**Hand-over after the customer visit: cordless robotic pool cleaner**

The customer is a pool and garden brand. It sells under its own name and has us make the product. Its buyers own small pools and are tired of hoses and poles. They want to drop a robot in, leave it, and lift it out clean.

- **Job:** cleans pool floors up to 80 m² and 2 m deep. It doesn't have to climb walls. It sinks by itself, settles upright and finds its own way without a cable or an app.
- **Running time:** 130 minutes per charge.
- **Charging:** from the brand's own USB Type-C charger (5 V, 3 A), within 8 hours.
- **Dirt:** leaves and sand down to 0.2 mm, at least 1 litre, emptied by hand without tools.
- **Size and mass:** fits a shelf box of 350 x 320 x 200 mm inside, and weighs at most 3.5 kg dry.
- **Lifting:** people haul it out full of water, with a jerk. Allow 100 N at the handle. It should drain quickly.
- **Drops:** half a metre onto the pool deck, and still dry inside.
- **Environment:** IP68 at 2 m, chlorine and salt, sun, 0 to 50 °C.
- **Controls:** one lit button. It must stop when out of the water.
- **Shipping:** the battery must pass UN 38.3 and stay under 100 Wh.
- **Looks:** accents in the brand's colour on top, sides and ends, which can change by market without new tools.

Volume is 30,000 a year. It's a lower-middle product: cost matters in every choice, but a flooded unit sent back costs the brand more than a better seal.

We have our usual moulding and assembly floor, and regular suppliers for pressed, turned, cast and headed metal, springs, rubber, textiles, circuit boards, motors, batteries, printing and packaging.

---

### What has to stay dry, and what has to sink

A shell of 312 x 279 mm, some 155 mm deep, encloses about 8 litres. Sealed throughout, it would need over 8 kg to sink, against a limit of 3.5 kg. So the body floods, and the motors, battery and main board sit in a sealed box of about 1.1 litres.

Even that box would float the robot. Two steel cylinders, 35 mm across and 36 mm high, stand low in its corners: 2 x 34.6 cm³ x 7.85 = 0.54 kg, or 5.3 N. With them I estimate 4.5 N on the floor, so without them it would float. They're sawn from bar, plated and glued into nests in the dry.

### Moving without driven wheels

Driven wheels need two gearmotors besides the pump, which makes three rotating shafts through the dry wall, and they need grip on slime with 4.5 N of weight. The cleaning water can push the robot instead.

One pump with a diverter would save a motor, but its gate carries all the dirty-pool risk: one jammed gate stops the reversal. I take two pumps, one per end. Reversal is then electrical, at the cost of a second motor and seal. The idle nozzle's two flaps are sucked shut.

I estimate 63 l/min (1.05 l/s) per pump. Through a 28 x 32 mm throat that is 1.17 m/s, so thrust is 1.05 x 1.17 = 1.2 N. The nozzles point up by 18 degrees, which presses the wheels down by 0.4 N. At 15 m/min (0.25 m/s), drag on a 0.04 m² front is about 0.5 x 1000 x 0.25² x 0.8 x 0.04 = 1.0 N. The level thrust is 1.2 x cos 18° = 1.1 N, but bringing the drawn-in water up to speed takes 1.05 x 0.25 = 0.3 N. So the robot stays below 15 m/min, and wheel and brush drag, still to be measured, slow it further.

### Covering the floor by itself

Two inlets of 20 x 70 mm lie at opposite ends, each across its own half of a 140 mm track. In 130 minutes they sweep at most 15 x 130 x 0.14 = 273 m², or 3.4 times the largest pool.

Straight runs would repeat one line, and powered steering needs another sealed shaft. Instead, each guide wheel's pin sits in a round hole of one fork leg and a level slot of the other. On reversal it rolls to the slot's trailing end and swings the axle to 2.5 degrees off square. The run becomes an arc of 112 / tan 2.5° = 2.6 m radius that bends away from the last one. The owner can also set the forks to -4, 0 or 4 degrees.

The 80 mm side wheels run free on 6 mm stainless pins in water-lubricated plastic bores.

### Pumps, motors and energy

A 40 mm radial impeller needs about 0.037 N m at 3,000 rpm. A size 555 motor with ball bearings is rated 0.045 N m, which leaves 0.008 N m for seal drag. The impeller presses onto the motor's flatted shaft, so there is no reducer and no extra bearing.

Each shaft leaves the box through a spring-loaded FKM lip seal. A magnetic coupling has no seal to wear, but it adds two magnet sets, a thin can and a wet bearing per pump, too much for this price.

Six 18650 cells give 11.1 V x 5.2 Ah = 57.7 Wh. At 23 W that lasts 2.5 hours. The charger puts in 0.9 A: 5.2 / 0.9 = 5.8 hours, plus the taper at the end.

### Keeping 2 m of water out

Two metres of water is 0.02 MPa. On the 92 mm span of the 2.5 mm lid it gives about 0.5 x 0.02 x 92² / 2.5² = 14 MPa before ribs, against a yield of about 50 MPa for PC-ABS. How far the ribbed lid sags has yet to be worked out. The pressure also pushes box and lid together. Their 3 mm cord sits in a 2.3 mm groove, a squeeze of 23 %, under twelve screws.

The button and port must be on top, so a neck rises from the lid to a pod under the top disc. A four-hole wire seal parts the two rooms, and a leak at the port stays away from the battery. The pod's 2.5 mm O-ring has 1.85 mm of room: 26 % as drawn, less between the screws because disc and pod give. It must be the soft 50 Shore A grade.

### Dirt, filter and emptying

A dome latches onto a debris tray. Water lifts the inlet flaps, drops its dirt, and rises through a 180 micron mesh moulded into a PP frame. Ribs in the dome hold the frame on a ledge. The box hangs through the frame's collar. A rigid collar would have to stop some 0.2 mm under the box flange, as wide as the finest sand, and moulding tolerances would open that gap further on some robots. So a soft TPE lip is moulded onto the collar. It's moulded 0.5 mm too high and bends on the flange; the model shows it unbent and cut off there. Four latches open by hand, and their cheeks bear outboard of the pin, so the tray's weight holds them shut. Four umbrella valves drain the tray when it is lifted. Two TPE strips of 33 teeth reach 0.3 mm below the wheels and sweep the floor.

### Lifting it full

With about 5.5 litres of water it weighs roughly 83 N, so 100 N leaves something for the jerk. Each 6 mm handle pivot takes 50 N about 5 mm from the arm: 32 x 50 x 5 / (π x 6³) = 12 MPa in PC-ABS, which yields at about 50. A one-sided pull and the sharp root could each double that, so the root needs a radius and a new sum. The top disc closes the bearings, and its four screws take 25 N each.

### Making 30,000 a year

That volume pays for moulds, so nearly all plastic is injection moulded with walls of mostly 2 to 3 mm and draft.

- **Shells:** ABS in sun-stable grades. The tray needs side slides for the wheel arches, the dome end slides for the spouts.
- **Box, lid, pod, board carrier, handle and latches:** PC-ABS, for toughness.
- **Forks, guide wheels, impellers:** acetal, which springs and slides well.
- **Cap, button, valves:** compression-moulded silicone.
- **Axle pins, guide pins and electrodes:** headed 316. Meshes are die-cut.

Both ends are the same, turned by 180 degrees, so most parts serve twice. The latches' tops follow the sloping seam, so there is a left and a right latch. Handle, latches, oval inserts, wheel faces and nozzle flaps are separate coloured parts, so a new colour is only new granules.

### Wiring, assembly and service

All leads stay in the dry rooms and plug into the main board. The lead to the top coils in the neck, with enough slack to plug in while the open box lies beside the lid.

The top disc gets its button, board and pod, and is screwed to the dome after the nozzles and handle. The lid, with motors and pumps, is screwed up under the dome; its tower holes float because the pod's spigot centres it. The filled box closes from below. The tray takes wheels, forks, brushes, flaps and filter. Then the top goes on and the latches snap in. For service, the box comes off from below by itself.

### Check against the brief

- **Size:** met. 312 x 285 x 175 mm, or about 289 mm wide with both wheels drawn out to their clips, in a box of 350 x 320 x 200 mm.
- **Mass:** met, 3.0 kg against 3.5 kg.
- **130 minutes:** met by calculation with a new pack in warm water, 150 minutes at 23 W. Near 0 °C and with age the cells give less; to be tested. 130 minutes take 86 % of the new capacity, so cells that fall below that must be replaced by ones of the same size with more capacity.
- **Charging in 8 hours:** met by calculation, about 6 hours. The charger's settings still need checking against its data sheet.
- **80 m²:** to be tested. Slip and currents will disturb the arcs.
- **Leaves and 0.2 mm sand:** to be tested. The mesh passes 0.18 mm, and the collar's soft lip still touches the box flange if tolerances part them by up to 0.5 mm.
- **1 litre:** to be measured; I estimate 1.5.
- **Tool-free emptying:** met.
- **100 N lift:** to be tested. The pivots, grip, latches and screw bosses are unproven, and need sums first.
- **Draining, 0.5 m drop, IP68, 0 to 50 °C, chlorine, salt and sun:** to be tested. Chlorine attacks acetal, so the supplier must confirm the grade. How hot the cells get beside a motor in 50 °C water must be calculated.
- **Sinks upright:** to be tested. The centre of mass is only about 10 mm below the centre of buoyancy.
- **One lit button:** met.
- **Stops out of water:** two electrodes sense it; to be tested.
- **Battery:** 57.7 Wh meets the limit of 100 Wh. The pack supplier must show UN 38.3. Safety at a leak is missed, as the last section explains.
- **Colour:** met.
- **Cost:** not costed; parts and moulds must be priced.

Four weak spots stay open. The shaft seals wear, and their life in sandy water must be settled with the supplier. The slits under the handle that let air out also let the pumps draw some unfiltered water; they need a mesh or a valve that leaves the handle's tails free to swing through. Thrust is small, so a raised drain cover may stop the robot and make it reverse; the customer must be asked whether that will do. And 0.54 kg of the mass is only ballast.

### Pool water beside the lithium cells

Both shaft seals open into the battery's room, so water past a worn one can short the pack and start a fire. That need is missed, and no robot may be released until the pack is protected against water and cuts itself off at a leak. Two things have to be worked out with the pack supplier. One is a watertight cover that fits the 2.3 mm between the pack and each motor, yet lets a failing cell vent. The other is where leak contacts must lie, so that the pack switches off before water reaches its leads. The model doesn't have this protection and cut-off yet.

design.py (build123d, millimetres) builds the pieces and their assembly, and ends with product, the parts list, where each made piece names the folder of its shop programs. Its other words: bodies: what moves as one, the first standing still; joins: how the copies of a body hold; joints: a tree, each at 0 in the pose drawn; after: joints that move first; holds_by: the pair that keeps a setting, or hand, or load; stops: copies that meet at the end of a range; rolls: how it runs on the floor; cables: drawn only; order: each copy with the way it comes from, and how far; show: about six seconds of the product at work; comes_out: pulls right out; along: threaded on before the wire is fixed; limbs: a latch, tab or flap that bends as part of its piece; yearly: how many are made in a year; spec: the ratings, loads, sizes and flows of such a product; drives: what moves each axis. Part 1 of 3:

FILE: design.py
"""Cordless jet-driven pool floor cleaner: a dome latched on a debris tray, with two pumps on one sealed box."""

import functools
from math import atan2, cos, degrees, hypot, radians, sin, sqrt, tan

from build123d import *


CUT, KEEP = Mode.SUBTRACT, Mode.INTERSECT
BOTH = (1, -1)
CORNERS = ((1, 1), (-1, 1), (-1, -1), (1, -1))
ENDS = (0, 180)  # the two ends are the same, turned about Z

# Shells
WALL = 2.6
HALF_LENGTH, HALF_WIDTH, FULLNESS = 156, 139.5, 2.12
SEAM_SIDE, SEAM_END = 90, 72  # the seam rises over the side wheels
SEAM_ROW = (SEAM_SIDE, SEAM_END, HALF_LENGTH, HALF_WIDTH, FULLNESS)
TRAY_BOTTOM = 12
# Rows of the skin: height at the sides, height at the ends, half length, half width, fullness of the outline
DOME_ROWS = [(52, 52, 157.2, 140.6, FULLNESS), (74, 61, 156.7, 140, FULLNESS), SEAM_ROW, (99, 84, 153.6, 138.8, 2.15), (108, 97, 148.5, 137.4, 2.21),
             (118, 111, 142.5, 134.8, 2.28), (129, 125, 136, 129.6, 2.34), (139, 138, 128.6, 122.5, 2.36), (149, 149, 120, 111.5, 2.32),
             (157, 157, 108, 97.5, 2.27), (162.3, 162.3, 92, 80.5, 2.22), (165.2, 165.2, 73, 63, 2.17), (166.7, 166.7, 50, 43, 2.17), (167.4, 167.4, 25, 21, 2.17)]
TRAY_ROWS = [(104, 104, 157.2, 140, FULLNESS), (98, 87, 156.6, 139.8, FULLNESS), SEAM_ROW, *[(*row, FULLNESS) for row in (
             (72, 60, 155.3, 138.8), (55, 48, 153.7, 137.6), (41, 37, 149.8, 135.2), (30, 28, 143, 129.8), (21, 20.5, 133, 120.5), (15, 15, 120, 107.5), (TRAY_BOTTOM, TRAY_BOTTOM, 106, 95))]]
LIP_IN, LIP_HEIGHT, LIP_PLAY = 1.5, 2, 0.4  # stepped rim

# Channel over the top: x, half width and height of its edge, lean of its wall, lowest level
CHANNEL_ROWS = [(0, 35.5, 166.8, 52, 152), (27, 35.5, 166.5, 52, 152), (54, 35.5, 165.7, 52, 146), (81, 35.5, 163, 43, 134), (108, 35.8, 154, 21, 122), (135, 36.8, 130, 16, 118)]
CHANNEL_FLOOR, CHANNEL_FLAT, CHANNEL_DROP, CHANNEL_LEDGE = 159.5, 70, 101, 131

# Shoulder scoops and oval inserts
SCOOP_WALL, SCOOP_FLOOR, SCOOP_RADIUS, SCOOP_FALL = 85.5, 143.8, 10, 7
OVAL_LENGTH, OVAL_Y, OVAL_HALF_WIDTH, OVAL_BOW, OVAL_PLAY = 109, 102.5, 14.5, 8.5, 0.4
OVAL_SEAT, OVAL_CROWN, OVAL_CROWN_RADIUS, OVAL_CROWN_Y = 139.5, 148.5, 450, -14
PLINTH_OUT, PLINTH_BELOW = 1.8, 2
OVAL_SCREWS = [(x, 98) for x in (-24, 24)]
OVAL_BOSS_END = 137

# Top disc, button and port
DISC_A, DISC_B, DISC_SEAT, DISC_PLAY = 74, 68, 155, 0.4
DISC_SCREWS = [(14 * i, 57 * j) for i, j in CORNERS]
MOUND_RADIUS, MOUND_TOP, HEIGHT = 28, 168.5, 175
BUTTON_D, BUTTON_TOP, LIGHT_D, LIGHT_SEAT, LIGHT_SHOULDER = 12, 173, 21, 169.7, 171
BEZEL_D, LIGHT_FLANGE_D = 41.2, 24
BUTTON_FLANGE_D, BUTTON_WEB, BEAD_RADIUS, BEAD_HEIGHT = 23.2, 0.8, 10.4, 0.9  # the light ring presses on a half-round sealing bead
PORT_X, PORT_LENGTH, PORT_WIDTH, PORT_TOP, PORT_CAP_T = 35.5, 59, 16.5, 165, 3
PORT_WELL, ANCHOR, ANCHOR_Y = (9.5, 20), (9, 3.4), 23.5
USB_SHELL, USB_MOUTH, USB_HEIGHT = (3.26, 8.94), (2.56, 8.34), 7  # USB Type-C receptacle
USB_CORNER, USB_FLANGE, USB_FLANGE_TOP = 1.2, (7, 12.6), 154.9
USB_CORD, USB_GLAND, USB_COLLAR = 1.5, 1.15, (155.2, 157.2)  # an O-ring round the shell, squeezed across by 23 %
WELD_RADIUS, WELD_RIDGE = 19.3, (0.6, 0.4)  # energy director of the bezel

# Handle
PIVOT_X, PIVOT_Z, PIVOT_D = 1, 160, 6
ARM_IN, ARM_OUT, HEEL = 70, 80, 4.5
GRIP_IN, GRIP_OUT, GRIP_ROOT, GRIP_CORNER = 86, 106, 41, 67
GRIP_TOP, GRIP_SAG, GRIP_UNDER = 172, 7.5, 165.5
HANDLE_REST, SLOT_BACK, SLOT_PLAY, TAB_END = 158, -9, 1.5, 18
EYE_Z, EYE_D = 165, 4
CRADLE_IN, HANDLE_WALL, GRIP_RIB = 61, 3.2, (6.8, 89.2)
TAIL_Y, TAIL_REACH, TAIL_LENGTH = (70.15, 73.95), 21, 26
WEB_REST, WEB_END = (44, 52), 65

# Nozzles: across, up and outward from the middle of the flaps
NOZZLE_X, NOZZLE_Z, NOZZLE_TILT = 144, 118.6, 18
NOZZLE = Plane(origin=(NOZZLE_X, 0, NOZZLE_Z), x_dir=(0, 1, 0), z_dir=(cos(radians(NOZZLE_TILT)), 0, sin(radians(NOZZLE_TILT)))).location
SPOUT_RADIUS, SPOUT_RIM, SPOUT_ROOT, SPOUT_RISE = 36.3, -4, -53, 5
RING_RADIUS, RING_FACE, RING_SEAT = 32.6, 2, -8
RING_SCREW, SEAT_RADIUS, SEAT_LUG = 26.5, 29.8, 33
FLAP_RADIUS, FLAP_EDGE, FLAP_HINGE, FLAP_BACK, FLAP_KNUCKLE, FLAP_OPEN = 28.2, 17.4, 20, -0.4, 16.6, 80
FLAP_BEVEL, FLAP_HEEL, KNUCKLE_RADIUS = 5.4, (1.6, 0.8), 1.8
FLAP_PIN_D, FLAP_PIN_END = 2, 19.1
THROAT = (28, 32)

# Latches: outward and along the rim from the latch's place on the seam, and up from the floor
LATCH_AT, LATCH_ANGLE, LATCH_WIDTH = (101, 109.8), 54, 28.4
LATCH_BACK, LATCH_BOTTOM, LATCH_TOP, LATCH_SLOPE, LATCH_OPEN = -3.2, 61, 98.5, 5, 60
LATCH_PIN_N, LATCH_PIN_Z, LATCH_PIN_D, LATCH_BORE, LATCH_EAR = -6.3, 66.6, 2, 2.1, 10  # the open latch's lower edge meets the back of its notch
PIN_HOOK_TOP, PIN_BARB = LATCH_PIN_Z + 3.3, 3
NOTCH_BACK, NOTCH_WIDTH = -9.5, 29.4
FINGER_AT, FINGER_ANGLE, FINGER_WIDTH, FINGER_DEPTH, FINGER_FLOOR = (99.8, 109.4), 48, 30, 15.8, 88.3
FINGER_FLARE, FINGER_RADIUS = 12, 8
RIDGE_FRONT, RIDGE_BACK, RIDGE_TOP, CHEEK_END, HOOK_BITE = -8.2, -11.6, 90.2, -9.8, 0.65
CHEEK_Y, CHEEK_REST = (11.6, 13.5), -5.2  # the cheeks bear outboard of the pin, so that the tray's weight shuts the latch
HOOK_ROOT, HOOK_T, HOOK_WIDTH, HOOK_LIFT = (LATCH_BACK, 93), (1.25, 0.8), 17, 5.2  # the hook's thickness at its root and at its nose

# Side wheels
WHEEL_D, WHEEL_WIDTH, WHEEL_OUT, TREADS = 80, 28, 142.5, 24
WHEEL_IN, AXLE_Z = WHEEL_OUT - WHEEL_WIDTH, WHEEL_D / 2
FACE_D, FACE_T, STAR_TIP, STAR_ROOT, STAR_POINTS, HUB_DISC_D, DISH = 67, 2, 28.6, 17.4, 5, 17, 1.5
HOOK_DEPTH = 7
ARCH_RADIUS, ARCH_BACK = 43, 113
AXLE_D, AXLE_BORE, AXLE_LENGTH, AXLE_START, AXLE_BOSS_END, CLIP_AT = 6, 6.3, 31.5, 106.2, 124, 1.5
CLIP_D, CLIP_GROOVE = 5, 0.75  # DIN 6799

# Guide wheels, inlets, brushes and drains
GUIDE_X, GUIDE_D, GUIDE_WIDTH, GUIDE_HUB, GUIDE_PIN_D, GUIDE_PIN_LENGTH = 112, 28, 12, 13.6, 3, 20
GUIDE_PIN_PROFILE = [(0, 0), (GUIDE_PIN_D / 2 - 0.3, 0), (GUIDE_PIN_D / 2, 0.3), (GUIDE_PIN_D / 2, GUIDE_PIN_LENGTH - 0.3), (GUIDE_PIN_D / 2 - 0.3, GUIDE_PIN_LENGTH), (0, GUIDE_PIN_LENGTH)]
# The pin turns with its wheel, in a hole of one leg and a level slot of the other. It rolls to the trailing end of the slot whenever the robot reverses,
# so each run is an arc of GUIDE_X / tan(SWING) = 2.6 m radius that bends away from the one before. The forks are set by hand to suit the pool.
SWING, STEER, LEG_Y, GUIDE_BORE = 2.5, 4, (7.1, 9.9), 3.2
SWING_Y = sum(LEG_Y) / 2
SWING_DROP = 1.8  # the slot is deeper than the pin, so that sand falls clear
SWING_SLOT = (GUIDE_PIN_D + 2 * (SWING_Y + LEG_Y[1]) * tan(radians(SWING)), GUIDE_BORE + 0.6)
FORK_PLATE, FORK_TOP, FORK_HALF, STEM_D, STEM_CATCH = 30, 32.6, 12, 10, 42
WELL_X, WELL_HALF, WELL_CORNER = (-17, 20), 17, 4
FORK_BACK = (WELL_X[0] + FORK_HALF * sin(radians(STEER))) / cos(radians(STEER))  # the plate's corners stop on the well's wall
DETENT_LEAF, DETENT_ROOT, DETENT_BOTTOM, DETENT_DEPTH, DETENT_PRELOAD, DETENT_BEND = (17, 18.5), -11.5, 27, 0.55, 0.12, 3.2
INLET_X, INLET_Y, INLET, INLET_TOP = 76.5, 35, (20, 70), 34  # the two inlets lie at opposite ends, each across its own half of the track
INLET_HINGE_X, INLET_HINGE_Z, INLET_PIN_D, INLET_LUG_Y, INLET_TAIL_Y, INLET_OPEN = 62.3, INLET_TOP + 1, 3, 43.3, 20, 70
INLET_LUG, INLET_BARB = (7.4, 8.2), (1.05, 1.2)
INLET_FLAP_LENGTH = INLET_X + INLET[0] / 2 + 3 - INLET_HINGE_X
BRUSH_X, BRUSH_LENGTH, BRUSH_GRIP, BRUSH_TEETH, TOOTH_T, TOOTH_TIP = 57, 130, 6, 33, 0.8, -0.3  # the teeth bend on the floor
BRUSH_PEGS, PEG_WINDOW = (-57, -19, 19, 57), (2.2, 4.4)
DRAINS, DRAIN_D, DRAIN_Z, DRAIN_TOP = [(79 * s, -y * s) for s in BOTH for y in (30, 66)], 29, 20, 22.2
VALVE_D, VALVE_T, VALVE_STEM_D = 25, 0.8, 3.6

# Filter
FILTER_Z, FILTER_RIM, FILTER_HALF, FILTER_LEDGE, MESH_T = 66, 72, (152.7, 135.5), 1.4, 0.3
FILTER_RIB_ANGLES = [15 + 30 * k for k in range(12)]
HOLD_ANGLES, LEAD_ANGLES, HOLD_GAP = (20, 160, 200, 340), (37, 64), 0.1

# Sealed box
BOX_IN, BOX_CORNER, BOX_WALL, BOX_BOTTOM, BOX_FLANGE, BOX_TOP = (92, 160), 21.5, 2.5, 13, 80, 84
BOX_FLOOR, LID_TOP = BOX_BOTTOM + BOX_WALL, BOX_TOP + BOX_WALL
COLLAR_TOP, FILTER_LIP_BITE = BOX_FLANGE - 2.8, 0.5  # the soft lip on the filter's collar bends on the box flange
FLANGE_OUT, GROOVE_OUT, GROOVE_WIDTH, GROOVE_DEPTH, CORD_D = 9, 4.7, 3.9, 2.3, 3
LID_SCREWS, LID_EAR_D = [(x * i, y * j) for x, y in ((58, 19), (58, 56), (23, 92)) for i, j in CORNERS], 11  # driven from below, so that the box comes off by itself
TOWERS, TOWER_TOP, TOWER_EAR_D, TOWER_HOLE = [(57 * i, 73 * j) for i, j in CORNERS], 144, 17, 3.7  # the holes float, and the pod's spigot is the pilot
ELECTRODES, ELECTRODE_D, ELECTRODE_LENGTH = [(x, -71.5) for x in (-2.5, 12.5)], 4, 19
ELECTRODE_GROOVE_D, ELECTRODE_GROOVE = 3.3, (2.4, 3.6)
POT_D, POT_FLOOR, POT_TOP, POT_RIM, BULLET_Z, BULLET = 7.4, 17.5, 22.5, 23, 24, (5.6, 18)
ELECTRODE_PROFILE = [(0, 0), (3.3, 0), (3.5, 0.3), (3.5, 1.5), (ELECTRODE_D / 2, 1.5), (ELECTRODE_D / 2, ELECTRODE_LENGTH - 0.4), (ELECTRODE_D / 2 - 0.4, ELECTRODE_LENGTH), (0, ELECTRODE_LENGTH)]
PACK, PAD_T, CARRIER_Z, CARRIER_T, CARRIER_FOOT = (68, 55.5, 37), 3, 54.7, 2.2, 25
CARRIER_X, CARRIER_Y = 12, 35
CARRIER_SCREWS = [(CARRIER_X * s, CARRIER_Y * s) for s in BOTH]
BALLAST_D, BALLAST_HEIGHT, BALLAST_AT = 35, 36, (BOX_IN[0] / 2 - BOX_CORNER, BOX_IN[1] / 2 - BOX_CORNER)  # in two corners of the dry box
BOARD, BOARD_T, BOARD_Z = (76, 50), 1.6, 62
BOARD_SCREWS = [(33.5 * i, 20.5 * j) for i, j in CORNERS]
BOX_DRAFT, DESICCANT_X, DESICCANT_Z = 1.05, -8, 40
# Sockets on the main board: middle, ways, pitch, turn. 2.5 is JST XH, 2.0 is JST PH
SOCKETS = {"battery": ((32, 0), 3, 2.5, 90), "front motor": ((-3, -19.5), 2, 2.5, 0), "rear motor": ((3, 19.5), 2, 2.5, 180),
           "top": ((-2.5, 0), 4, 2.5, 270), "water": ((-22, -20), 2, 2.0, 0)}
SOCKET_HEIGHT, PLUG_TOP = 6.5, 9

# Neck and control pod
NECK_TOP, NECK_BORE, NECK_SEAT, SPIGOT_D, SMALL_CORD = 133.5, 18.3, 129, 18, 2
SPIGOT_BORE, SPIGOT_END, GROMMET_Z, GROMMET_T, WIRE_RADIUS, WIRE_D = 14.4, 125.5, 126.5, 6, 3.2, 1.3
POD_X, POD_RING, POD_SCREW_RADIUS, POD_TOP, POD_GROOVE, POD_FLOOR, SKIRT_END = 13, 39, 46, 150, 145.25, 136.6, 147.1
POD_SEAL_BORE, POD_CORD, POD_GROOVE_WIDTH = 75, 2.5, 3.2  # a soft O-ring, which follows the disc's skirt between the screws
POD_SCREWS = [(POD_X + POD_SCREW_RADIUS * cos(radians(a)), POD_SCREW_RADIUS * sin(radians(a))) for a in (45, 135, 225, 315)]
TOP_BOARD, TOP_BOARD_X, TOP_BOARD_TOP, SWITCH_HEIGHT, TOP_SOCKET_X = (57, 44), 14.5, 153, 17, 8
BUTTON_GAP = 0.2  # the water's pressure puts 2.4 N at most on the 5 N switch
TOP_BOARD_SCREWS = [(-8, 15), (-8, -15), (PORT_X, 16), (PORT_X, -16)]

# Pumps, about the motor's axis
PUMP_AT = (20, -48)
MOTOR_D, MOTOR_LENGTH, MOTOR_FACE, MOTOR_PILOT_D, MOTOR_SCREW, TERMINAL_Y = 35.8, 57, 79, 13, 12.5, 12  # size 555 can motor
SHAFT_D, SHAFT_LENGTH, SHAFT_FLAT, FLAT_LENGTH = 3.175, 28, 1.2, 13
SEAT_T, SEAT_SCREW = 2.2, 22.5
SEAL_D, SEAL_WIDTH, SEAL_TOP, HAT_D, HAT_TOP = 10, 6, 91.1, 15, 85  # rotary shaft seal, form TC
IMPELLER_D, VANES, HUB_D, HUB_PRESS, HUB_END, VANE_Z, SHROUD_Z = 40, 5, 8.2, 0.04, 99, 106.6, 113.6
CASING_SPLIT, CASING_DEPTH, CASING_WALL, CASING_FOOT, INLET_EYE_D = 115.3, 9.5, 2.8, 99.6, 28
VOLUTE_THROAT, VOLUTE_BACK, VOLUTE_TONGUE, DUCT_ANGLE = 35.5, 29, 24, 17
CASING_SCREWS = [(-40.6, 6.4), (-3.2, -37.6), (29.4, 16.4)]
EAR_D = 9
DUCT_SCREWS = [(84, 25.8), (84, 70.2)]

PRESS = 0.05  # interference of a knurled pin in its moulded hole

# Thread-forming screws
SCREW_D, PILOT_D, CLEAR_D, BOSS_D = 2.9, 2.4, 3.3, 6.6
SMALL_SCREW_D, SMALL_PILOT_D, SMALL_CLEAR_D, SMALL_BOSS_D = 2.2, 1.85, 2.7, 4.8


# Outlines and plain features


def polar(radius, angle):
    return radius * cos(radians(angle)), radius * sin(radians(angle))


def turned(point, angle):
    x, y, *rest = point
    return [x * cos(radians(angle)) - y * sin(radians(angle)), x * sin(radians(angle)) + y * cos(radians(angle)), *rest]


def circle(d, at=(0, 0)):
    return Pos(*at) * Face(Wire.make_circle(d / 2))


def oblong(w, h, r=0, at=(0, 0), angle=0):
    with BuildSketch() as sketch:
        with Locations(at):
            if r >= min(w, h) / 2:
                SlotOverall(max(w, h), min(w, h), rotation=angle + 90 * (h > w))
            elif r:
                RectangleRounded(w, h, r, rotation=angle)
            else:
                Rectangle(w, h, rotation=angle)
    return sketch.face()


def upright(face):
    return face if face.normal_at().Z > 0 else -face


def outline(*corners):
    """A closed outline of lines; a corner given as [(x, y)] is a point on an arc between its neighbours."""
    edges, here, via = [], corners[0], None
    for corner in (*corners[1:], corners[0]):
        if isinstance(corner, list):
            via = corner[0]
            continue
        edges.append(Edge.make_three_point_arc(here, via, corner) if via else Edge.make_line(here, corner))
        here, via = corner, None
    return upright(Face(Wire(edges)))


def grown(face, by):
    return upright(Face(face.outer_wire().offset_2d(by)))


def prism(face, z0, z1, draft=0):
    """The outline at z0, drawn up or down to z1 and narrowing by the draft."""
    way = Vector(0, 0, abs(z1 - z0))
    solid = Solid.extrude_taper(face, way, draft) if draft else Solid.extrude(face, way)
    return Pos(0, 0, z0) * (solid if z1 > z0 else solid.mirror(Plane.XY))


def tapered(plan, inset, z0, z1, draft):
    """A drafted prism of an outline that plan() gives for any inset."""
    if not draft:
        return prism(plan(inset), z0, z1)
    ends = ((z0, inset), (z1, inset + abs(z1 - z0) * tan(radians(draft))))
    return Solid.make_loft([Pos(0, 0, z) * plan(by).outer_wire() for z, by in ends], ruled=True)


def pocket(face, floor, mouth, draft=1):
    """The outline at the floor, widening by the draft toward the mouth."""
    return prism(grown(face, abs(mouth - floor) * tan(radians(draft))), mouth, floor, draft)


def block(x0, x1, y0, y1, z0, z1, draft=0):
    return prism(oblong(abs(x1 - x0), abs(y1 - y0), at=((x0 + x1) / 2, (y0 + y1) / 2)), z0, z1, draft)


def along_y(face, y0, y1, draft=0):
    """An outline drawn in X and Z."""
    return Plane.XZ.location * prism(face, -y0, -y1, draft)


def along_x(face, x0, x1, draft=0):
    """An outline drawn in Y and Z."""
    return Plane.YZ.location * prism(face, x0, x1, draft)


def spun(*corners, at=(0, 0)):
    """A profile in radius and height, revolved about an upright axis."""
    return Pos(*at) * Solid.revolve(Plane.XZ.location * outline(*corners), 360, Axis.Z)


def post(d, z0, z1, at=(0, 0), draft=0):
    """Diameter d at z0, narrowing by the draft toward z1."""
    return spun((0, z0), (d / 2, z0), (d / 2 - abs(z1 - z0) * tan(radians(draft)), z1), (0, z1), at=at)


def boss(end, root, at, d=BOSS_D):
    return post(d, end, root, at, -0.75)


def pilot(mouth, floor, at, d=PILOT_D):
    """The cored hole for a thread-forming screw, with its lead-in."""
    lead = 0.4 if floor > mouth else -0.4
    return spun((0, mouth), (d / 2 + 0.4, mouth), (d / 2, mouth + lead), (d / 2 - abs(floor - mouth) * tan(radians(0.6)), floor), (0, floor), at=at)


def at_corners(at, angle):
    return [Pos(at[0] * i, at[1] * j) * Rot(0, 0, degrees(atan2(j * sin(radians(angle)), i * cos(radians(angle))))) for i, j in CORNERS]


TURNS = [Rot(0, 0, angle) for angle in ENDS]
NOZZLES = [turn * NOZZLE for turn in TURNS]
PUMPS = [turn * Pos(*PUMP_AT) for turn in TURNS]
LATCHES = at_corners(LATCH_AT, LATCH_ANGLE)
GUIDES = [turn * Pos(GUIDE_X, 0) for turn in TURNS]
INLETS = [turn * Pos(0, INLET_Y) for turn in TURNS]


def copies(places, *solids):
    return [place * solid for place in places for solid in solids]


# The skin


def on_oval(a, b, fullness, angle):
    x, y = polar(1, angle)
    r = (abs(x) ** fullness + abs(y) ** fullness) ** (-1 / fullness)
    return a * r * x, b * r * y


def hoop(z_side, z_end, a, b, fullness):
    points = [(x, y, z_side - (z_side - z_end) * (x / a) ** 2) for x, y in (on_oval(a, b, fullness, 22.5 + k * 11.25) for k in range(32))]
    return Wire([Edge.make_spline(points, periodic=True, parameters=list(range(33)))])


def inward(rows, by):
    """The rows of a surface that lies so far inside the given one."""
    moved, up = [], 1 if rows[-1][0] > rows[0][0] else -1
    for k, (z_side, z_end, a, b, fullness) in enumerate(rows):
        before, after = rows[max(k - 1, 0)], rows[min(k + 1, len(rows) - 1)]
        end, side = (atan2(before[r] - after[r], abs(after[z] - before[z])) for r, z in ((2, 1), (3, 0)))
        drops = [up * by * sin(lean) for lean in ((side, end) if z_side != z_end else [(side + end) / 2] * 2)]
        moved.append((z_side - drops[0], z_end - drops[1], a - by * cos(end), b - by * cos(side), fullness))
    return moved


@functools.cache
def dome_body(inside=0):
    return Solid.make_loft([hoop(*row) for row in inward(DOME_ROWS, inside)])


@functools.cache
def tray_body(inside=0):
    return Solid.make_loft([hoop(*row) for row in inward(TRAY_ROWS, inside)])


def rim_prism(inset, z0, z1, draft=0, half=(HALF_LENGTH, HALF_WIDTH)):
    """The plan of the seam in arcs, moved in by the inset at z0 and narrowing toward z1."""
    def plan(by):
        points = [on_oval(half[0] - by, half[1] - by, FULLNESS, 11.25 * (k + 1)) for k in range(32)]
        return outline(*[[p] if k % 2 else p for k, p in enumerate(points)])
    return tapered(plan, inset, z0, z1, draft)


def below_seam(lift=0):
    reach = 220
    sag = (SEAM_SIDE - SEAM_END) * (reach / HALF_LENGTH) ** 2
    a, b = (-reach, SEAM_SIDE - sag + lift), (reach, SEAM_SIDE - sag + lift)
    seam = Edge.make_bezier(a, (0, SEAM_SIDE + sag + lift), b)
    return along_y(upright(Face(Wire([seam, *Wire.make_polygon([b, (reach, -40), (-reach, -40), a], close=False).edges()]))), -reach, reach)


@functools.cache
def channel(grow=0):
    sections = []
    for x, edge, z, lean, low in [(-row[0], *row[1:]) for row in CHANNEL_ROWS[:0:-1]] + CHANNEL_ROWS:
        foot, top = (edge + grow / cos(radians(lean)) + (level - z) * tan(radians(lean)) for level in (low, z + 10))
        sections.append(Wire.make_polygon([(x, -foot, low), (x, foot, low), (x, top, z + 10), (x, -top, z + 10)]))
    floor, drop, ledge = CHANNEL_FLOOR - grow, CHANNEL_DROP - grow, CHANNEL_LEDGE - grow
    with BuildSketch() as side_view:
        with BuildLine():
            Line((0, floor), (CHANNEL_FLAT, floor))
            Bezier((CHANNEL_FLAT, floor), (drop - 9 + grow / 3, floor), (drop - 2, floor - 9 + grow / 3), (drop, ledge))
            Polyline((drop, ledge), (150, ledge), (150, 190), (0, 190))
            mirror(about=Plane.YZ)
        make_face()
    with BuildPart() as part:
        loft([Face(section) for section in sections])
        add(along_y(upright(side_view.face()), -70, 70), mode=KEEP)
    return part.part


def scoop(grow=0):
    r, y, z = SCOOP_RADIUS + grow, SCOOP_WALL + SCOOP_RADIUS, SCOOP_FLOOR + SCOOP_RADIUS
    arc = [(y + u, z + v) for u, v in (polar(r, a) for a in (186, 225, 270 - SCOOP_FALL))]
    return along_x(outline(arc[0], [arc[1]], arc[2], (160, arc[2][1] - (160 - arc[2][0]) * tan(radians(SCOOP_FALL))), (160, 180), (arc[0][0] - 3, 180)), -130, 130)


def oval_prism(grow, z0, z1, draft):
    """The plan of an oval insert, a bowed ellipse."""
    def loop(z, more):
        points = [polar(1, 90 + 15 * k) for k in range(24)]
        return Wire([Edge.make_spline([((OVAL_LENGTH / 2 + more) * c, OVAL_Y + (OVAL_HALF_WIDTH + more) * s - OVAL_BOW * c * c, z) for c, s in points],
                                      periodic=True, parameters=list(range(25)))])
    return Solid.make_loft([loop(z0, grow), loop(z1, grow - abs(z1 - z0) * tan(radians(draft)))], ruled=True)


def oval_crown(below):
    centre = OVAL_CROWN - sqrt(OVAL_CROWN_RADIUS ** 2 - (OVAL_Y - OVAL_CROWN_Y) ** 2)
    return Pos(0, OVAL_CROWN_Y, centre) * Rot(0, 90, 0) * Rot(0, 0, -90) * Solid.make_sphere(OVAL_CROWN_RADIUS - below)


def disc_prism(grow, z0, z1, draft):
    rings = [Pos(0, 0, z) * Wire.make_ellipse(DISC_A + g, DISC_B + g) for z, g in ((z0, grow), (z1, grow - abs(z1 - z0) * tan(radians(draft))))]
    return Solid.make_loft(rings, ruled=True)


def spout(inside=0, front=SPOUT_RIM):
    r = SPOUT_RADIUS - inside
    rings = [Pos(0, rise, u) * Rot(0, 0, -90) * Wire.make_ellipse(r + wide + rise, r + wide) for u, rise, wide in
             ((u, SPOUT_RISE * k, 1.2 * k) for u in (front, SPOUT_ROOT) for k in [(u - SPOUT_RIM) / (SPOUT_ROOT - SPOUT_RIM)])]
    return Solid.make_loft(rings, ruled=True)


def finger_recesses(grow=0):
    def plan(inset):
        x, y = FINGER_RADIUS - FINGER_DEPTH, FINGER_WIDTH / 2 - FINGER_RADIUS
        back, corner, side = ((x + u, y + v) for u, v in (polar(FINGER_RADIUS - inset, a) for a in (180, 140, 90 + FINGER_FLARE)))
        mouth = (20, side[1] + (20 - side[0]) * tan(radians(FINGER_FLARE)))
        return outline(back, [corner], side, mouth, (mouth[0], -mouth[1]), (side[0], -side[1]), [(corner[0], -corner[1])], (back[0], -back[1]))
    return copies(at_corners(FINGER_AT, FINGER_ANGLE), tapered(plan, -grow, FINGER_FLOOR - grow, 150, -1))


def web_slots(grow=0):
    """The slots run on, narrower, for the outer webs of the handle."""
    return [block(GRIP_ROOT, WEB_END + 1 + grow, s * (ARM_OUT - 4.2 - grow), s * (ARM_OUT + SLOT_PLAY + 0.5 + grow), 172, DISC_SEAT - grow, 1) for s in BOTH]


def handle_recess(grow=0):
    """The ledge that the grip folds down over, and the two slots of the arms."""
    inner, outer = ARM_IN - SLOT_PLAY - grow, ARM_OUT + SLOT_PLAY + grow
    root = GRIP_ROOT - 4 - grow
    ledge = outline((root, -inner), [(GRIP_IN - 3 - grow, 0)], (root, inner), (root, outer), (130, outer), (130, -outer), (root, -outer))
    slots = [block(SLOT_BACK - grow - 0.3, GRIP_ROOT + 5 + grow, s * (inner - 0.3), s * (outer + 0.5), 172, DISC_SEAT - grow, 1) for s in BOTH]
    tabs = [block(SLOT_BACK - grow - 0.3, TAB_END + grow, s * (CRADLE_IN - 2), s * (ARM_IN + 2), 172, DISC_SEAT - grow, 1) for s in BOTH]
    return [prism(grown(ledge, 0.25), 172, HANDLE_REST - grow, 1), *slots, *web_slots(grow), *tabs]


def flap_plan(radius, edge):
    """The round of the two flaps, cut off at each side."""
    w = sqrt(radius ** 2 - edge ** 2)
    return outline((edge, -w), (edge, w), [(0, radius)], (-edge, w), (-edge, -w), [(0, -radius)])


def ring_recess():
    """The nozzle ring's room in a spout. Its lower wall lies level, so that a slide can leave it."""
    def plan(depth):
        d, drop = 2 * RING_RADIUS + 0.8 + 0.04 * depth, 0.2 + depth * tan(radians(NOZZLE_TILT))
        return Pos(0, 0, RING_SEAT + depth) * oblong(d, d + drop, d, (0, -drop / 2)).outer_wire()
    return Solid.make_loft([plan(0), plan(20)], ruled=True)


def seat_plan(play=0):
    """A round with two flats, which keep the flaps upright."""
    return Rot(0, 0, 90) * flap_plan(SEAT_RADIUS + play, FLAP_RADIUS + 0.3 + play)


def seat_hole():
    """A level hole through the tilted floor of a spout."""
    rings = [Pos(0, -u * tan(radians(NOZZLE_TILT)), RING_SEAT - WALL / 2 + u) * seat_plan(0.6 + 0.03 * u).outer_wire() for u in (-1.8, 1.8)]
    return Solid.make_loft(rings, ruled=True)


def flap_pivots():
    """Room for the four pivots of a pair of flaps."""
    return [along_y(circle(FLAP_PIN_D + 0.3, (i * FLAP_HINGE, FLAP_BACK)), j * (FLAP_KNUCKLE - 1), j * (FLAP_PIN_END + 0.3)) for i, j in CORNERS]


# Dome and what it carries


@functools.cache
def dome_room():
    back = RING_SEAT - WALL
    r = SPOUT_RADIUS + 0.3
    with BuildPart() as part:
        add(dome_body(WALL))
        add(copies(TURNS, scoop(WALL)), mode=CUT)
        add(copies(TURNS, oval_prism(WALL, OVAL_SEAT - WALL, 165, -1)), mode=CUT)
        add(channel(WALL), mode=CUT)
        add(finger_recesses(WALL), mode=CUT)
        add(copies(LATCHES, block(NOTCH_BACK - WALL - 0.4, 10, -NOTCH_WIDTH / 2 - WALL - 0.4, NOTCH_WIDTH / 2 + WALL + 0.4, 132, 50, 0.6)), mode=CUT)
        add([disc_prism(DISC_PLAY + WALL, DISC_SEAT - WALL, 172, -1), *handle_recess(WALL)], mode=CUT)
        add(copies(NOZZLES, spout(WALL, back + 1)))
        add(copies(NOZZLES, prism(outline((r, 0), (r + 1, 36), (-r - 1, 36), (-r, 0), [(0, -r - 1.4)]), back, 20)), mode=CUT)
    return part.part


def latch_slots():
    """Where the latches pass the floors of the finger recesses."""
    return copies(LATCHES, block(-4, 10, -NOTCH_WIDTH / 2 - 0.5, NOTCH_WIDTH / 2 + 0.5, FINGER_FLOOR + 1, 76, 3))


def tail_slits():
    """Where the handle's tails pass the floors of their slots. Each runs up the slot's back wall, and lets the air out as the robot sinks."""
    side_view = outline((SLOT_BACK - 3.6, 145), (PIVOT_X + TAIL_REACH + 0.5, 145), (PIVOT_X + TAIL_REACH + 0.3, DISC_SEAT + 0.5), (SLOT_BACK + 0.6, DISC_SEAT + 0.5),
                        (SLOT_BACK + 0.2, PIVOT_Z - 0.5), (SLOT_BACK - 3.3, PIVOT_Z - 0.5))
    return [along_y(side_view, s * 60, s * 90) & block(-30, 40, s * (TAIL_Y[0] - 0.6), s * (TAIL_Y[1] + 0.7), 145, PIVOT_Z, 2) for s in BOTH]


def lead_ribs():
    """They reach down past the seam to the filter's rim, and their slanted edges lead the dome into the tray."""
    ribs = []
    for angle in LEAD_ANGLES:
        (x, y), (u, v) = (on_oval(HALF_LENGTH, HALF_WIDTH, FULLNESS, angle + step) for step in (0, 0.1))
        lip, foot = SEAM_SIDE - (SEAM_SIDE - SEAM_END) * (x / HALF_LENGTH) ** 2 - LIP_HEIGHT + 0.2, FILTER_RIM + HOLD_GAP
        side_view = outline((-10, foot), (-4.4, foot), (-WALL - LIP_PLAY, lip - 1), (-WALL - LIP_PLAY, lip), (-2, lip), (-1.6, 128), (-10.6, 128))
        ribs += copies(at_corners((x, y), degrees(atan2(x - u, v - y))), along_y(side_view, -2, 2) & block(-20, 5, -1.1, 1.1, 128, FILTER_RIM, 0.5))
    return [rib & dome_body(WALL - 0.6) for rib in ribs]


def make_dome():
    side = NOTCH_WIDTH / 2
    with BuildPart() as lip:
        add(rim_prism(LIP_IN - 0.1, SEAM_SIDE + 2, SEAM_END - 4, 0.6))
        add(below_seam(0.5), mode=KEEP)
        add(below_seam(-LIP_HEIGHT), mode=CUT)
        add(copies(LATCHES, block(-25, 10, -side - WALL - 1, side + WALL + 1, 50, 100)), mode=CUT)
    with BuildPart() as part:
        add(dome_body())
        add(below_seam(), mode=CUT)
        add(lip.part)
        add(copies(TURNS, scoop()), mode=CUT)
        add(copies(TURNS, oval_prism(PLINTH_OUT + 0.3, OVAL_SEAT - 0.5, 156, 2) & oval_crown(PLINTH_BELOW)))
        add(copies(TURNS, oval_prism(OVAL_PLAY, OVAL_SEAT, 165, -1)), mode=CUT)
        add(channel(), mode=CUT)
        add(finger_recesses(), mode=CUT)
        add([disc_prism(DISC_PLAY, DISC_SEAT, 172, -1), *handle_recess()], mode=CUT)
        add(copies(NOZZLES, spout()))
        add(copies(NOZZLES, ring_recess()), mode=CUT)
        add(dome_room(), mode=CUT)
        # Latch notches, and the ridges that the hooks catch on
        add(latch_slots(), mode=CUT)
        add(copies(LATCHES, block(NOTCH_BACK - 0.3, -2.5, -side - 0.1, side + 0.1, 70, FINGER_FLOOR - WALL, 1)), mode=CUT)
        add([ridge & recess for ridge, recess in zip(copies(LATCHES, block(RIDGE_BACK, RIDGE_FRONT, -20, 20, FINGER_FLOOR - 0.5, RIDGE_TOP, 1)), finger_recesses(1))])
        add(copies(LATCHES, *[block(RIDGE_FRONT - 1, CHEEK_REST, s * (CHEEK_Y[0] - 0.3), s * (CHEEK_Y[1] + 0.3), FINGER_FLOOR - 0.5, RIDGE_TOP, 1) for s in BOTH]))
        add(copies(NOZZLES, seat_hole()), mode=CUT)
        # Opening for the pod, cradles of the handle and holes for the disc's screws
        add([post(2 * POD_SCREW_RADIUS + 12, DISC_SEAT + 1, DISC_SEAT - 4, (POD_X, 0)), *[post(CLEAR_D, DISC_SEAT + 1, DISC_SEAT - 4, at) for at in DISC_SCREWS]], mode=CUT)
        add([block(PIVOT_X - 5.2, PIVOT_X + 5.2, s * (ARM_IN - 4.4), s * (ARM_IN - 0.3), DISC_SEAT, PIVOT_Z - 0.1, 1) for s in BOTH])
        add(along_y(circle(PIVOT_D + 0.3, (PIVOT_X, PIVOT_Z)), -ARM_IN, ARM_IN), mode=CUT)
        add([block(SLOT_BACK - 2, PIVOT_X + TAIL_LENGTH + 4, s * y - 1, s * y + 1, DISC_SEAT - 2, 146, 0.7) for s in BOTH for y in (TAIL_Y[0] - 1.8, TAIL_Y[1] + 1.8)])
        add(tail_slits(), mode=CUT)
        # Cups for the inserts' bosses
        add(copies(TURNS, *[boss(OVAL_BOSS_END - WALL, OVAL_SEAT - 1, at, BOSS_D + 4.4) for at in OVAL_SCREWS]))
        add(copies(TURNS, *[hole for at in OVAL_SCREWS for hole in (boss(OVAL_BOSS_END, OVAL_SEAT + 1, at, BOSS_D + 0.4), post(CLEAR_D, OVAL_SEAT, OVAL_BOSS_END - 4, at))]), mode=CUT)
        # Bosses for the drive unit
        for x, y in TOWERS:
            ceiling = HANDLE_REST - WALL if x > 0 else 158.5
            add(boss(TOWER_TOP, ceiling + 1.5, (x, y)) - web_slots(0.8))
            add(pilot(TOWER_TOP, ceiling - 0.5, (x, y)), mode=CUT)
        # Ribs that hold the filter down
        add([Rot(0, 0, a) * block(138, 156, -1.1, 1.1, 124, FILTER_RIM + HOLD_GAP, 0.5) & dome_body(WALL - 0.6) & rim_prism(WALL - 0.5, 60, 120) for a in HOLD_ANGLES])
        add(lead_ribs())
    return part.part


def saddles():
    """The notches in the disc that close the handle's bearings."""
    r = PIVOT_D / 2 + 0.15
    saddle = outline((-5.9, -6), (-5.6, 0), (-r, 0), [(0, r)], (r, 0), (5.6, 0), (5.9, -6))
    return [along_y(Pos(PIVOT_X, PIVOT_Z) * saddle, s * (CRADLE_IN + 1), s * (ARM_IN + 1)) for s in BOTH]


def usb_plan(out):
    """So far outside the shell of the USB socket."""
    return oblong(USB_SHELL[0] + 2 * out, USB_SHELL[1] + 2 * out, USB_CORNER + out)


def make_top_disc():
    tabs = [block(SLOT_BACK + DISC_PLAY, TAB_END - 0.6, s * (CRADLE_IN - 2), s * (ARM_IN - SLOT_PLAY - DISC_PLAY), DISC_SEAT, 172, 1) for s in BOTH]
    with BuildPart() as room:
        add(disc_prism(-2.2, DISC_SEAT - 1, 172, 1))
        add(dome_body(2.3), mode=KEEP)
        add(channel(2.3), mode=CUT)
    with BuildPart() as ribs:  # the pod's skirt, the bosses and the saddles of the handle
        add(spun((POD_RING - 0.9, SKIRT_END), (POD_RING + 0.9, SKIRT_END), (POD_RING + 1.45, 170), (POD_RING - 1.45, 170), at=(POD_X, 0)))
        add([boss(POD_TOP, 170, at) for at in POD_SCREWS] + [boss(DISC_SEAT, 170, at) for at in DISC_SCREWS])
        add([block(PIVOT_X - 7.5, PIVOT_X + 7.5, s * (ARM_IN - 6.4), s * (ARM_IN - 3), 170, DISC_SEAT, 0.7) for s in BOTH])
        add(dome_body(1.2), mode=KEEP)
        add(channel(1.2) - post(2 * MOUND_RADIUS - 2, DISC_SEAT, 164.6), mode=CUT)
    with BuildPart() as part:
        add([disc_prism(0, DISC_SEAT, 172, 1), *tabs])
        add(dome_body(), mode=KEEP)
        add(channel(), mode=CUT)
        add(room.part, mode=CUT)
        # Button mound and port pad
        add(spun((0, CHANNEL_FLOOR - 1), (MOUND_RADIUS + 0.1, CHANNEL_FLOOR - 1), (MOUND_RADIUS - 0.4, 164.5), (21.3, MOUND_TOP), (17.9, MOUND_TOP), (17.8, MOUND_TOP + 1.2),
                 (16.6, MOUND_TOP + 1.2), (16.5, MOUND_TOP), (0, MOUND_TOP)))
        add(prism(oblong(PORT_WIDTH - 0.6, PORT_LENGTH - 3, 8, (PORT_X, 0)), CHANNEL_FLOOR - 1, PORT_TOP, 2))
        add(spun((0, DISC_SEAT), (25.8, DISC_SEAT), (25.4, 163.2), (20.6, MOUND_TOP - 2.2), (7.5, MOUND_TOP - 2.2), (7.5, MOUND_TOP + 2), (0, MOUND_TOP + 2)), mode=CUT)
        add(ribs.part)
        # Well of the USB socket, slot for the cap's anchor and the hollows of the pad
        add([prism(oblong(*PORT_WELL, 4, (PORT_X, 0)), PORT_TOP, CHANNEL_FLOOR, 1), prism(oblong(USB_SHELL[0] + 0.2, USB_SHELL[1] + 0.2, 1.3, (PORT_X, 0)), PORT_TOP, DISC_SEAT),
             prism(oblong(*ANCHOR, 1, (PORT_X, ANCHOR_Y)), PORT_TOP, CHANNEL_FLOOR, 1),
             prism(oblong(11, 7.6, 2, (PORT_X, 16)), DISC_SEAT, PORT_TOP - 2, 1), prism(oblong(11, 13, 4, (PORT_X, -18.7)), DISC_SEAT, PORT_TOP - 2, 1)], mode=CUT)
        # Collar for the socket's O-ring, with a lead-in
        mouth, floor = USB_COLLAR
        add(Pos(PORT_X, 0) * (tapered(lambda by: usb_plan(USB_GLAND + 1.8 - by), 0, floor, mouth, 1) - prism(usb_plan(USB_GLAND), mouth, floor)
                              - tapered(lambda by: usb_plan(USB_GLAND + 0.25 - by), 0, mouth, mouth + 0.45, 30)))
        add([boss(TOP_BOARD_TOP, PORT_TOP - 1 if x > 0 else MOUND_TOP - 1, (x, y), SMALL_BOSS_D) for x, y in TOP_BOARD_SCREWS])
        add([pilot(TOP_BOARD_TOP, TOP_BOARD_TOP + 8.5, at, SMALL_PILOT_D) for at in TOP_BOARD_SCREWS], mode=CUT)
        add([pilot(POD_TOP, 160, at) for at in POD_SCREWS] + [pilot(DISC_SEAT, 163.4, at) for at in DISC_SCREWS], mode=CUT)
        add(saddles(), mode=CUT)
    return part.part


def make_bezel():
    r, top, (width, height) = LIGHT_D / 2 + 0.1, HEIGHT, WELD_RIDGE
    with BuildPart() as part:
        add(spun((BEZEL_D / 2, MOUND_TOP), (19.7, 171.2), (18.7, 171.4), (18.2, 172.6), (17.2, 172.8), (16.7, 174), (15.6, top), (14.3, top), (r, 172.3), (r, LIGHT_SHOULDER),
                 (12.4, LIGHT_SHOULDER), (12.5, MOUND_TOP), (13.9, MOUND_TOP), (14.1, 172.3), (15.8, 172), (17.9, 169.9), (18, MOUND_TOP)))
        # The energy director, which melts into the disc
        add(spun((WELD_RADIUS - width / 2, MOUND_TOP), (WELD_RADIUS, MOUND_TOP - height), (WELD_RADIUS + width / 2, MOUND_TOP)))
    return part.part


def make_light_ring():
    r = BUTTON_D / 2 + 0.2
    with BuildPart() as part:
        add(spun((r, LIGHT_SEAT), (LIGHT_FLANGE_D / 2, LIGHT_SEAT), (LIGHT_FLANGE_D / 2, LIGHT_SHOULDER), (LIGHT_D / 2, LIGHT_SHOULDER), (LIGHT_D / 2 - 0.1, 172.2), (r + 0.1, 172.2)))
    return part.part


def make_button():
    r, stem = BUTTON_D / 2, TOP_BOARD_TOP + SWITCH_HEIGHT + BUTTON_GAP
    rim, web = BUTTON_FLANGE_D / 2, MOUND_TOP + BUTTON_WEB
    with BuildPart() as part:
        add(spun((0, stem), (2.6, stem), (2.8, 171.4), (4.6, 171.4), (4.8, MOUND_TOP), (rim, MOUND_TOP), (rim, web),
                 (BEAD_RADIUS + BEAD_HEIGHT, web), [(BEAD_RADIUS, web + BEAD_HEIGHT)], (BEAD_RADIUS - BEAD_HEIGHT, web),
                 (r, web), (r - 0.1, BUTTON_TOP - 0.6), [(3.5, BUTTON_TOP - 0.17)], (1, BUTTON_TOP), (0, BUTTON_TOP)))
    return part.part


def make_port_cap():
    lid, end = oblong(PORT_WIDTH, PORT_LENGTH, PORT_WIDTH / 2), PORT_WIDTH / 2 - PORT_LENGTH / 2
    with BuildPart() as part:
        add(prism(lid, 0, PORT_CAP_T, 3))
        add(prism(grown(lid, -1.1), PORT_CAP_T, PORT_CAP_T - 0.4), mode=CUT)
        add(prism(grown(lid, -1.7), PORT_CAP_T - 0.4, PORT_CAP_T))
        # Pull loop
        add(prism(outline((11.2, end), (9.8, end), [(0, end - 10.6)], (-9.8, end), (-11.2, end), [(0, end - 12)]), 0, 1.3))
        add([block(-2, 2, end - 11.2, end - 7, 0, 1.3), block(-11.2, 11.2, end, end + 1.4, 0, 1.3)])
        # Ribbed plug and anchor
        plug = oblong(PORT_WELL[0] - 0.3, PORT_WELL[1] - 0.3, 3.85)
        add([prism(plug, 0, -4.5), *[prism(grown(plug, 0.4), z, z - 0.8) for z in (-1.2, -3)]])
        add(prism(grown(plug, -1.8), -4.5, 0, 2), mode=CUT)
        anchor = oblong(ANCHOR[0] - 0.2, ANCHOR[1] - 0.2, 0.9, (0, ANCHOR_Y))
        add([prism(anchor, 0, -5), *[prism(grown(anchor, 0.4), z, z - 0.8) for z in (-0.8, -2.2, -3.6)]])
    return part.part

def handle_arch(top, sag):
    """All that lies under an arch across the robot, which has fallen by the sag at the arms' outer faces."""
    low = top - sag * (100 / ARM_OUT) ** 2
    return along_x(outline((-100, low), [(0, top)], (100, low), (100, 140), (-100, 140)), -20, 130)


def handle_underside():
    """All that lies under the handle: level at the pivots, falling toward the corners, and arched under the grip."""
    arms = along_y(outline((-60, PIVOT_Z), (24, PIVOT_Z), (GRIP_ROOT + 9, HANDLE_REST), (160, HANDLE_REST), (160, 100), (-60, 100)), -130, 130)
    y = ARM_IN + 0.6
    return arms + along_x(outline((-y, PIVOT_Z), [(0, GRIP_UNDER)], (y, PIVOT_Z), (y + 0.7, 150), (-y - 0.7, 150)), GRIP_ROOT + 2, 160)


def tail_slab(side, x0, x1, depth):
    """The drafted thickness of a handle's tail."""
    return block(x0, x1, side * TAIL_Y[0], side * TAIL_Y[1], PIVOT_Z, PIVOT_Z - depth, 2)


def make_handle():
    def plan(by):
        heel, inner, outer, root, corner = PIVOT_X - HEEL + by, ARM_IN + by, ARM_OUT - by, GRIP_ROOT + 0.25 * by, GRIP_CORNER - 0.5 * by
        return outline((heel, outer), (heel, inner), (root, inner), [(GRIP_IN + by, 0)], (root, -inner), (heel, -inner), (heel, -outer), (corner, -outer), [(GRIP_OUT - by, 0)], (corner, outer))
    with BuildPart() as hollow:
        add(tapered(plan, HANDLE_WALL, HANDLE_REST - 1, GRIP_TOP, 2))
        add(handle_arch(GRIP_TOP - HANDLE_WALL, GRIP_SAG), mode=KEEP)
        x, r = GRIP_RIB
        add(spun((r - 1.1, HANDLE_REST - 2), (r + 1.1, HANDLE_REST - 2), (r + 1.4, GRIP_TOP), (r - 1.4, GRIP_TOP), at=(x, 0)) & Rot(0, 0, 45) * block(11, 120, -120, -11, 150, 180), mode=CUT)
        add(block(-20, 12, -90, 90, GRIP_TOP, HANDLE_REST - 2, 1), mode=CUT)
        add([Rot(0, 0, a) * block(70, 110, -0.8, 0.8, GRIP_TOP, HANDLE_REST - 2, 0.7) for a in (-38, -14, 14, 38)], mode=CUT)
    with BuildPart() as part:
        add(tapered(plan, 0, HANDLE_REST, GRIP_TOP + 1, 2))
        add(handle_arch(GRIP_TOP, GRIP_SAG), mode=KEEP)
        crown = part.faces().filter_by(GeomType.CYLINDER).sort_by(SortBy.AREA)[-1]
        chamfer([e for e in crown.edges() if e.center().X > GRIP_OUT - 6 or abs(e.center().Y) > ARM_OUT - 1], 2.3)
        add(handle_underside(), mode=CUT)
        add(hollow.part, mode=CUT)
        # Eye for the floating strap
        eye = outline((-9, GRIP_UNDER + 0.3), (-3.8, EYE_Z - 3.1), [(0, EYE_Z - 4.8)], (3.8, EYE_Z - 3.1), (9, GRIP_UNDER + 0.3), (9.2, GRIP_TOP - 2.4), (-9.2, GRIP_TOP - 2.4))
        add(along_x(eye, GRIP_OUT - 5, GRIP_OUT) & block(GRIP_OUT - 3.5, GRIP_OUT - 0.85, -12, 12, GRIP_TOP - 2.4, EYE_Z - 6, 1))
        add(along_x(circle(EYE_D, (0, EYE_Z)), GRIP_OUT - 5, GRIP_OUT + 2), mode=CUT)
        for s in BOTH:
            # Pivot, and two webs that deepen the arm in its slot; the outer one rests on the slot's floor and runs out into the grip
            inner = [(GRIP_ROOT - 6.5, PIVOT_Z - 4.6), (GRIP_ROOT - 0.5, PIVOT_Z)]
            outer = [*[(x, DISC_SEAT) for x in WEB_REST], (WEB_END, HANDLE_REST), (WEB_END, PIVOT_Z)]
            for y, run_out in ((ARM_IN + 1.65, inner), (ARM_OUT - 1.65, outer)):
                web = outline((PIVOT_X - HEEL + 0.3, PIVOT_Z), [(PIVOT_X - 2.5, PIVOT_Z - 3.5)], (PIVOT_X + 1, PIVOT_Z - 4.6), *run_out)
                add(along_y(web, s * ARM_IN, s * ARM_OUT) & block(-10, WEB_END + 1, s * y - 1.5, s * y + 1.5, PIVOT_Z, PIVOT_Z - 6, 1))
            # The tail swings up under the slot's floor and stops the handle upright
            stop = DISC_SEAT - WALL - PIVOT_Z
            tail = outline((-HEEL, 0), (10, 0), (10, -4.6), (stop, 0.4 - TAIL_REACH), (stop - 0.05, -TAIL_LENGTH), (stop - 5.4, -TAIL_LENGTH), (stop - 6.9, -TAIL_REACH))
            add(along_y(Pos(PIVOT_X, PIVOT_Z) * tail, s * ARM_IN, s * ARM_OUT) & tail_slab(s, -20, 20, TAIL_LENGTH + 1))
            add(along_y(circle(PIVOT_D, (PIVOT_X, PIVOT_Z)), s * (CRADLE_IN + 2), s * (ARM_IN + 2)))
    return part.part


def make_oval_insert():
    with BuildPart() as part:
        add(oval_prism(0, OVAL_SEAT, 156, 1.5))
        add(oval_crown(0), mode=KEEP)
        fillet([e for e in part.edges() if e.length > 100 and e.center().Z > OVAL_SEAT + 1], 1.2)
        add(oval_prism(-2, OVAL_SEAT - 1, 156, 1.5) & oval_crown(2), mode=CUT)
        for at in OVAL_SCREWS:
            add(boss(OVAL_BOSS_END, 152, at, BOSS_D) & oval_crown(1))
            add(pilot(OVAL_BOSS_END, OVAL_CROWN - 2.2, at), mode=CUT)
    return part.part


def make_nozzle_seat():
    """It comes through the spout from inside and carries the flaps; the ring is screwed to it, with the spout's floor between them."""
    back, ledge = RING_SEAT - WALL, flap_plan(FLAP_RADIUS - 0.2, FLAP_EDGE + 0.2)
    with BuildPart() as part:
        add([prism(seat_plan(), back, RING_SEAT), prism(ledge, RING_SEAT, FLAP_BACK, 1)])
        add([Rot(0, 0, a) * block(SEAT_RADIUS - 2, SEAT_LUG, -4, 4, back, back - 1.8) & post(2 * SEAT_LUG, back, back - 2) for a in (35, 145, 215, 325)])
        add([block(i * (FLAP_EDGE - 1), i * (FLAP_HINGE + 2.1), j * (FLAP_KNUCKLE + 0.1), j * (FLAP_PIN_END + 0.3), RING_SEAT, FLAP_BACK - 0.05, 1) for i, j in CORNERS])
        add(prism(grown(ledge, -2.1), FLAP_BACK, RING_SEAT, 1), mode=CUT)
        add([prism(oblong(*THROAT, 3), RING_SEAT, back), *flap_pivots(), *[post(CLEAR_D, RING_SEAT, back, (s * RING_SCREW, 0)) for s in BOTH]], mode=CUT)
    return part.part


def make_nozzle_ring():
    r, thick = RING_RADIUS, RING_FACE - FLAP_BACK
    (x0, z0), (x1, z1) = (turned(p, -FLAP_OPEN) for p in (FLAP_HEEL, (-FLAP_BEVEL, thick)))
    stop = FLAP_HINGE + x0 + (x1 - x0) * (thick - z0) / (z1 - z0)  # this edge stops the open flap
    cover, clear = FLAP_EDGE + 0.5, FLAP_HINGE + KNUCKLE_RADIUS + 0.25
    slot = [(clear + 0.05, FLAP_BACK), (clear, FLAP_BACK + 0.9), (stop + 0.02, RING_FACE - 0.8), (stop, RING_FACE)]
    with BuildPart() as part:
        add(spun((0, RING_FACE), (r - 2, RING_FACE), (r - 1.5, RING_FACE - 0.5), (r - 1.3, -1.4), (r - 0.2, -1.8), (r, RING_SEAT), (r - 2.2, RING_SEAT), (r - 2.9, FLAP_BACK), (0, FLAP_BACK)))
        add([boss(RING_SEAT, FLAP_BACK + 1, (s * RING_SCREW, 0), 5.8) for s in BOTH])
        add([pilot(RING_SEAT, 0.3, (s * RING_SCREW, 0)) for s in BOTH], mode=CUT)
        mouth = spun((0, FLAP_BACK), (FLAP_RADIUS + 0.3, FLAP_BACK), (FLAP_RADIUS + 1.2, RING_FACE), (0, RING_FACE))
        # The ring reaches over the flaps' corners to hold their pivots
        add(along_y(outline((cover, FLAP_BACK), (cover, 0.5), (cover + 1.5, RING_FACE), (-cover - 1.5, RING_FACE), (-cover, 0.5), (-cover, FLAP_BACK)), -30, 30) & mouth, mode=CUT)
        add(along_y(outline(*slot, *[(-x, z) for x, z in slot[::-1]]), -FLAP_KNUCKLE - 0.2, FLAP_KNUCKLE + 0.2), mode=CUT)
        add(flap_pivots(), mode=CUT)
    return part.part


def make_nozzle_flap():
    """About its hinge; the plate lies toward -X."""
    thick, r = RING_FACE - FLAP_BACK, KNUCKLE_RADIUS
    with BuildPart() as part:
        add(prism(Pos(-FLAP_HINGE, 0) * flap_plan(FLAP_RADIUS, FLAP_EDGE), 0, thick))
        add(block(-60, 0.15 - FLAP_HINGE, -40, 40, -1, 4), mode=CUT)
        add(along_y(outline((-FLAP_BEVEL, thick), FLAP_HEEL, (3, thick + 1), (-FLAP_BEVEL, thick + 1)), -30, 30), mode=CUT)
        add(along_y(outline((-FLAP_BEVEL, 0), (-FLAP_BEVEL, thick), FLAP_HEEL, (r, 0), [(0, -r)], (-r, 0)), -FLAP_KNUCKLE + 0.1, FLAP_KNUCKLE - 0.1))
        add(along_y(circle(FLAP_PIN_D), -FLAP_PIN_END, FLAP_PIN_END))
    return part.part


# Tray and what it carries


def box_plan(out):
    """The plan of the sealed box, so far outside the inner face of its rim."""
    return oblong(BOX_IN[0] + 2 * out, BOX_IN[1] + 2 * out, BOX_CORNER + out)


def arch(grow=0):
    r = ARCH_RADIUS + grow
    x, z = polar(r, 8)
    return outline((x + (AXLE_Z + z) * tan(radians(8)), 0), (x, AXLE_Z + z), [(0, AXLE_Z + r)], (-x, AXLE_Z + z), (-x - (AXLE_Z + z) * tan(radians(8)), 0))


def latch_notch(grow=0):
    """The notch behind a latch, which flares into a finger relief beneath it."""
    rows = ((100, NOTCH_WIDTH / 2 - 0.3), (LATCH_BOTTOM - 1, NOTCH_WIDTH / 2 + 0.2), (20, NOTCH_WIDTH / 2 + 7))
    backs = [(z, half + grow, NOTCH_BACK - grow + (z - LATCH_PIN_Z) * tan(radians(1))) for z, half in rows]
    return Solid.make_loft([Wire.make_polygon([(n, -t, z), (15, -t, z), (15, t, z), (n, t, z)]) for z, t, n in backs], ruled=True)


def axle_bore():
    r = AXLE_BORE / 2
    return Pos(0, 0, AXLE_Z) * Rot(-90, 0, 0) * spun((0, 107), (r - 0.05, 107), (r + 0.1, AXLE_BOSS_END - 0.5), (r + 0.6, AXLE_BOSS_END), (0, AXLE_BOSS_END))


def hook_shafts():
    """The drafted room above the hooks and the barb of each latch notch."""
    z, ends = PIN_HOOK_TOP, ((0, 0.2, 0), (27, 0.5, 1.4))
    rings = [Wire.make_polygon([(n, t, z + up) for n, t in ((back, -half), (front, -half), (front, half), (back, half))])
             for up, sunk, more in ends for back, front, half in [(NOTCH_BACK - sunk, LATCH_PIN_N + 2.8 + more, LATCH_EAR - 0.1 + more)]]
    over_barb = outline((NOTCH_BACK - 0.2, z), (NOTCH_BACK - 0.15, LATCH_PIN_Z - 1), (LATCH_PIN_N - 0.55, LATCH_PIN_Z - 1), (LATCH_PIN_N - 0.3, z))
    return copies(LATCHES, Solid.make_loft(rings, ruled=True) + along_y(over_barb, -PIN_BARB, PIN_BARB))


def barb_shafts():
    """The drafted room under the barbs that hold each pivot of an inlet flap."""
    rows = ((INLET_HINGE_Z + INLET_BARB[1], 3.4, 3), (INLET_HINGE_Z - 7.5, 3.6, 3.9), (TRAY_BOTTOM - 1, 4, 4.3))
    shaft = Solid.make_loft([Pos(INLET_HINGE_X, 0, z) * oblong(w, h).outer_wire() for z, w, h in rows], ruled=True)
    return copies(INLETS, *[Pos(0, s * INLET_LUG_Y) * shaft for s in BOTH])


def well_plan(inset):
    back, front = WELL_X
    return oblong(front - back - 2 * inset, 2 * (WELL_HALF - inset), WELL_CORNER - inset, ((back + front) / 2, 0))


def detent_groove(inset):
    """Its flanks stand at 45 degrees, so the tooth climbs out either way."""
    tip = WELL_X[1] + DETENT_DEPTH - inset
    return outline((tip, 0), (tip - 2, 2), (tip - 2, -2))
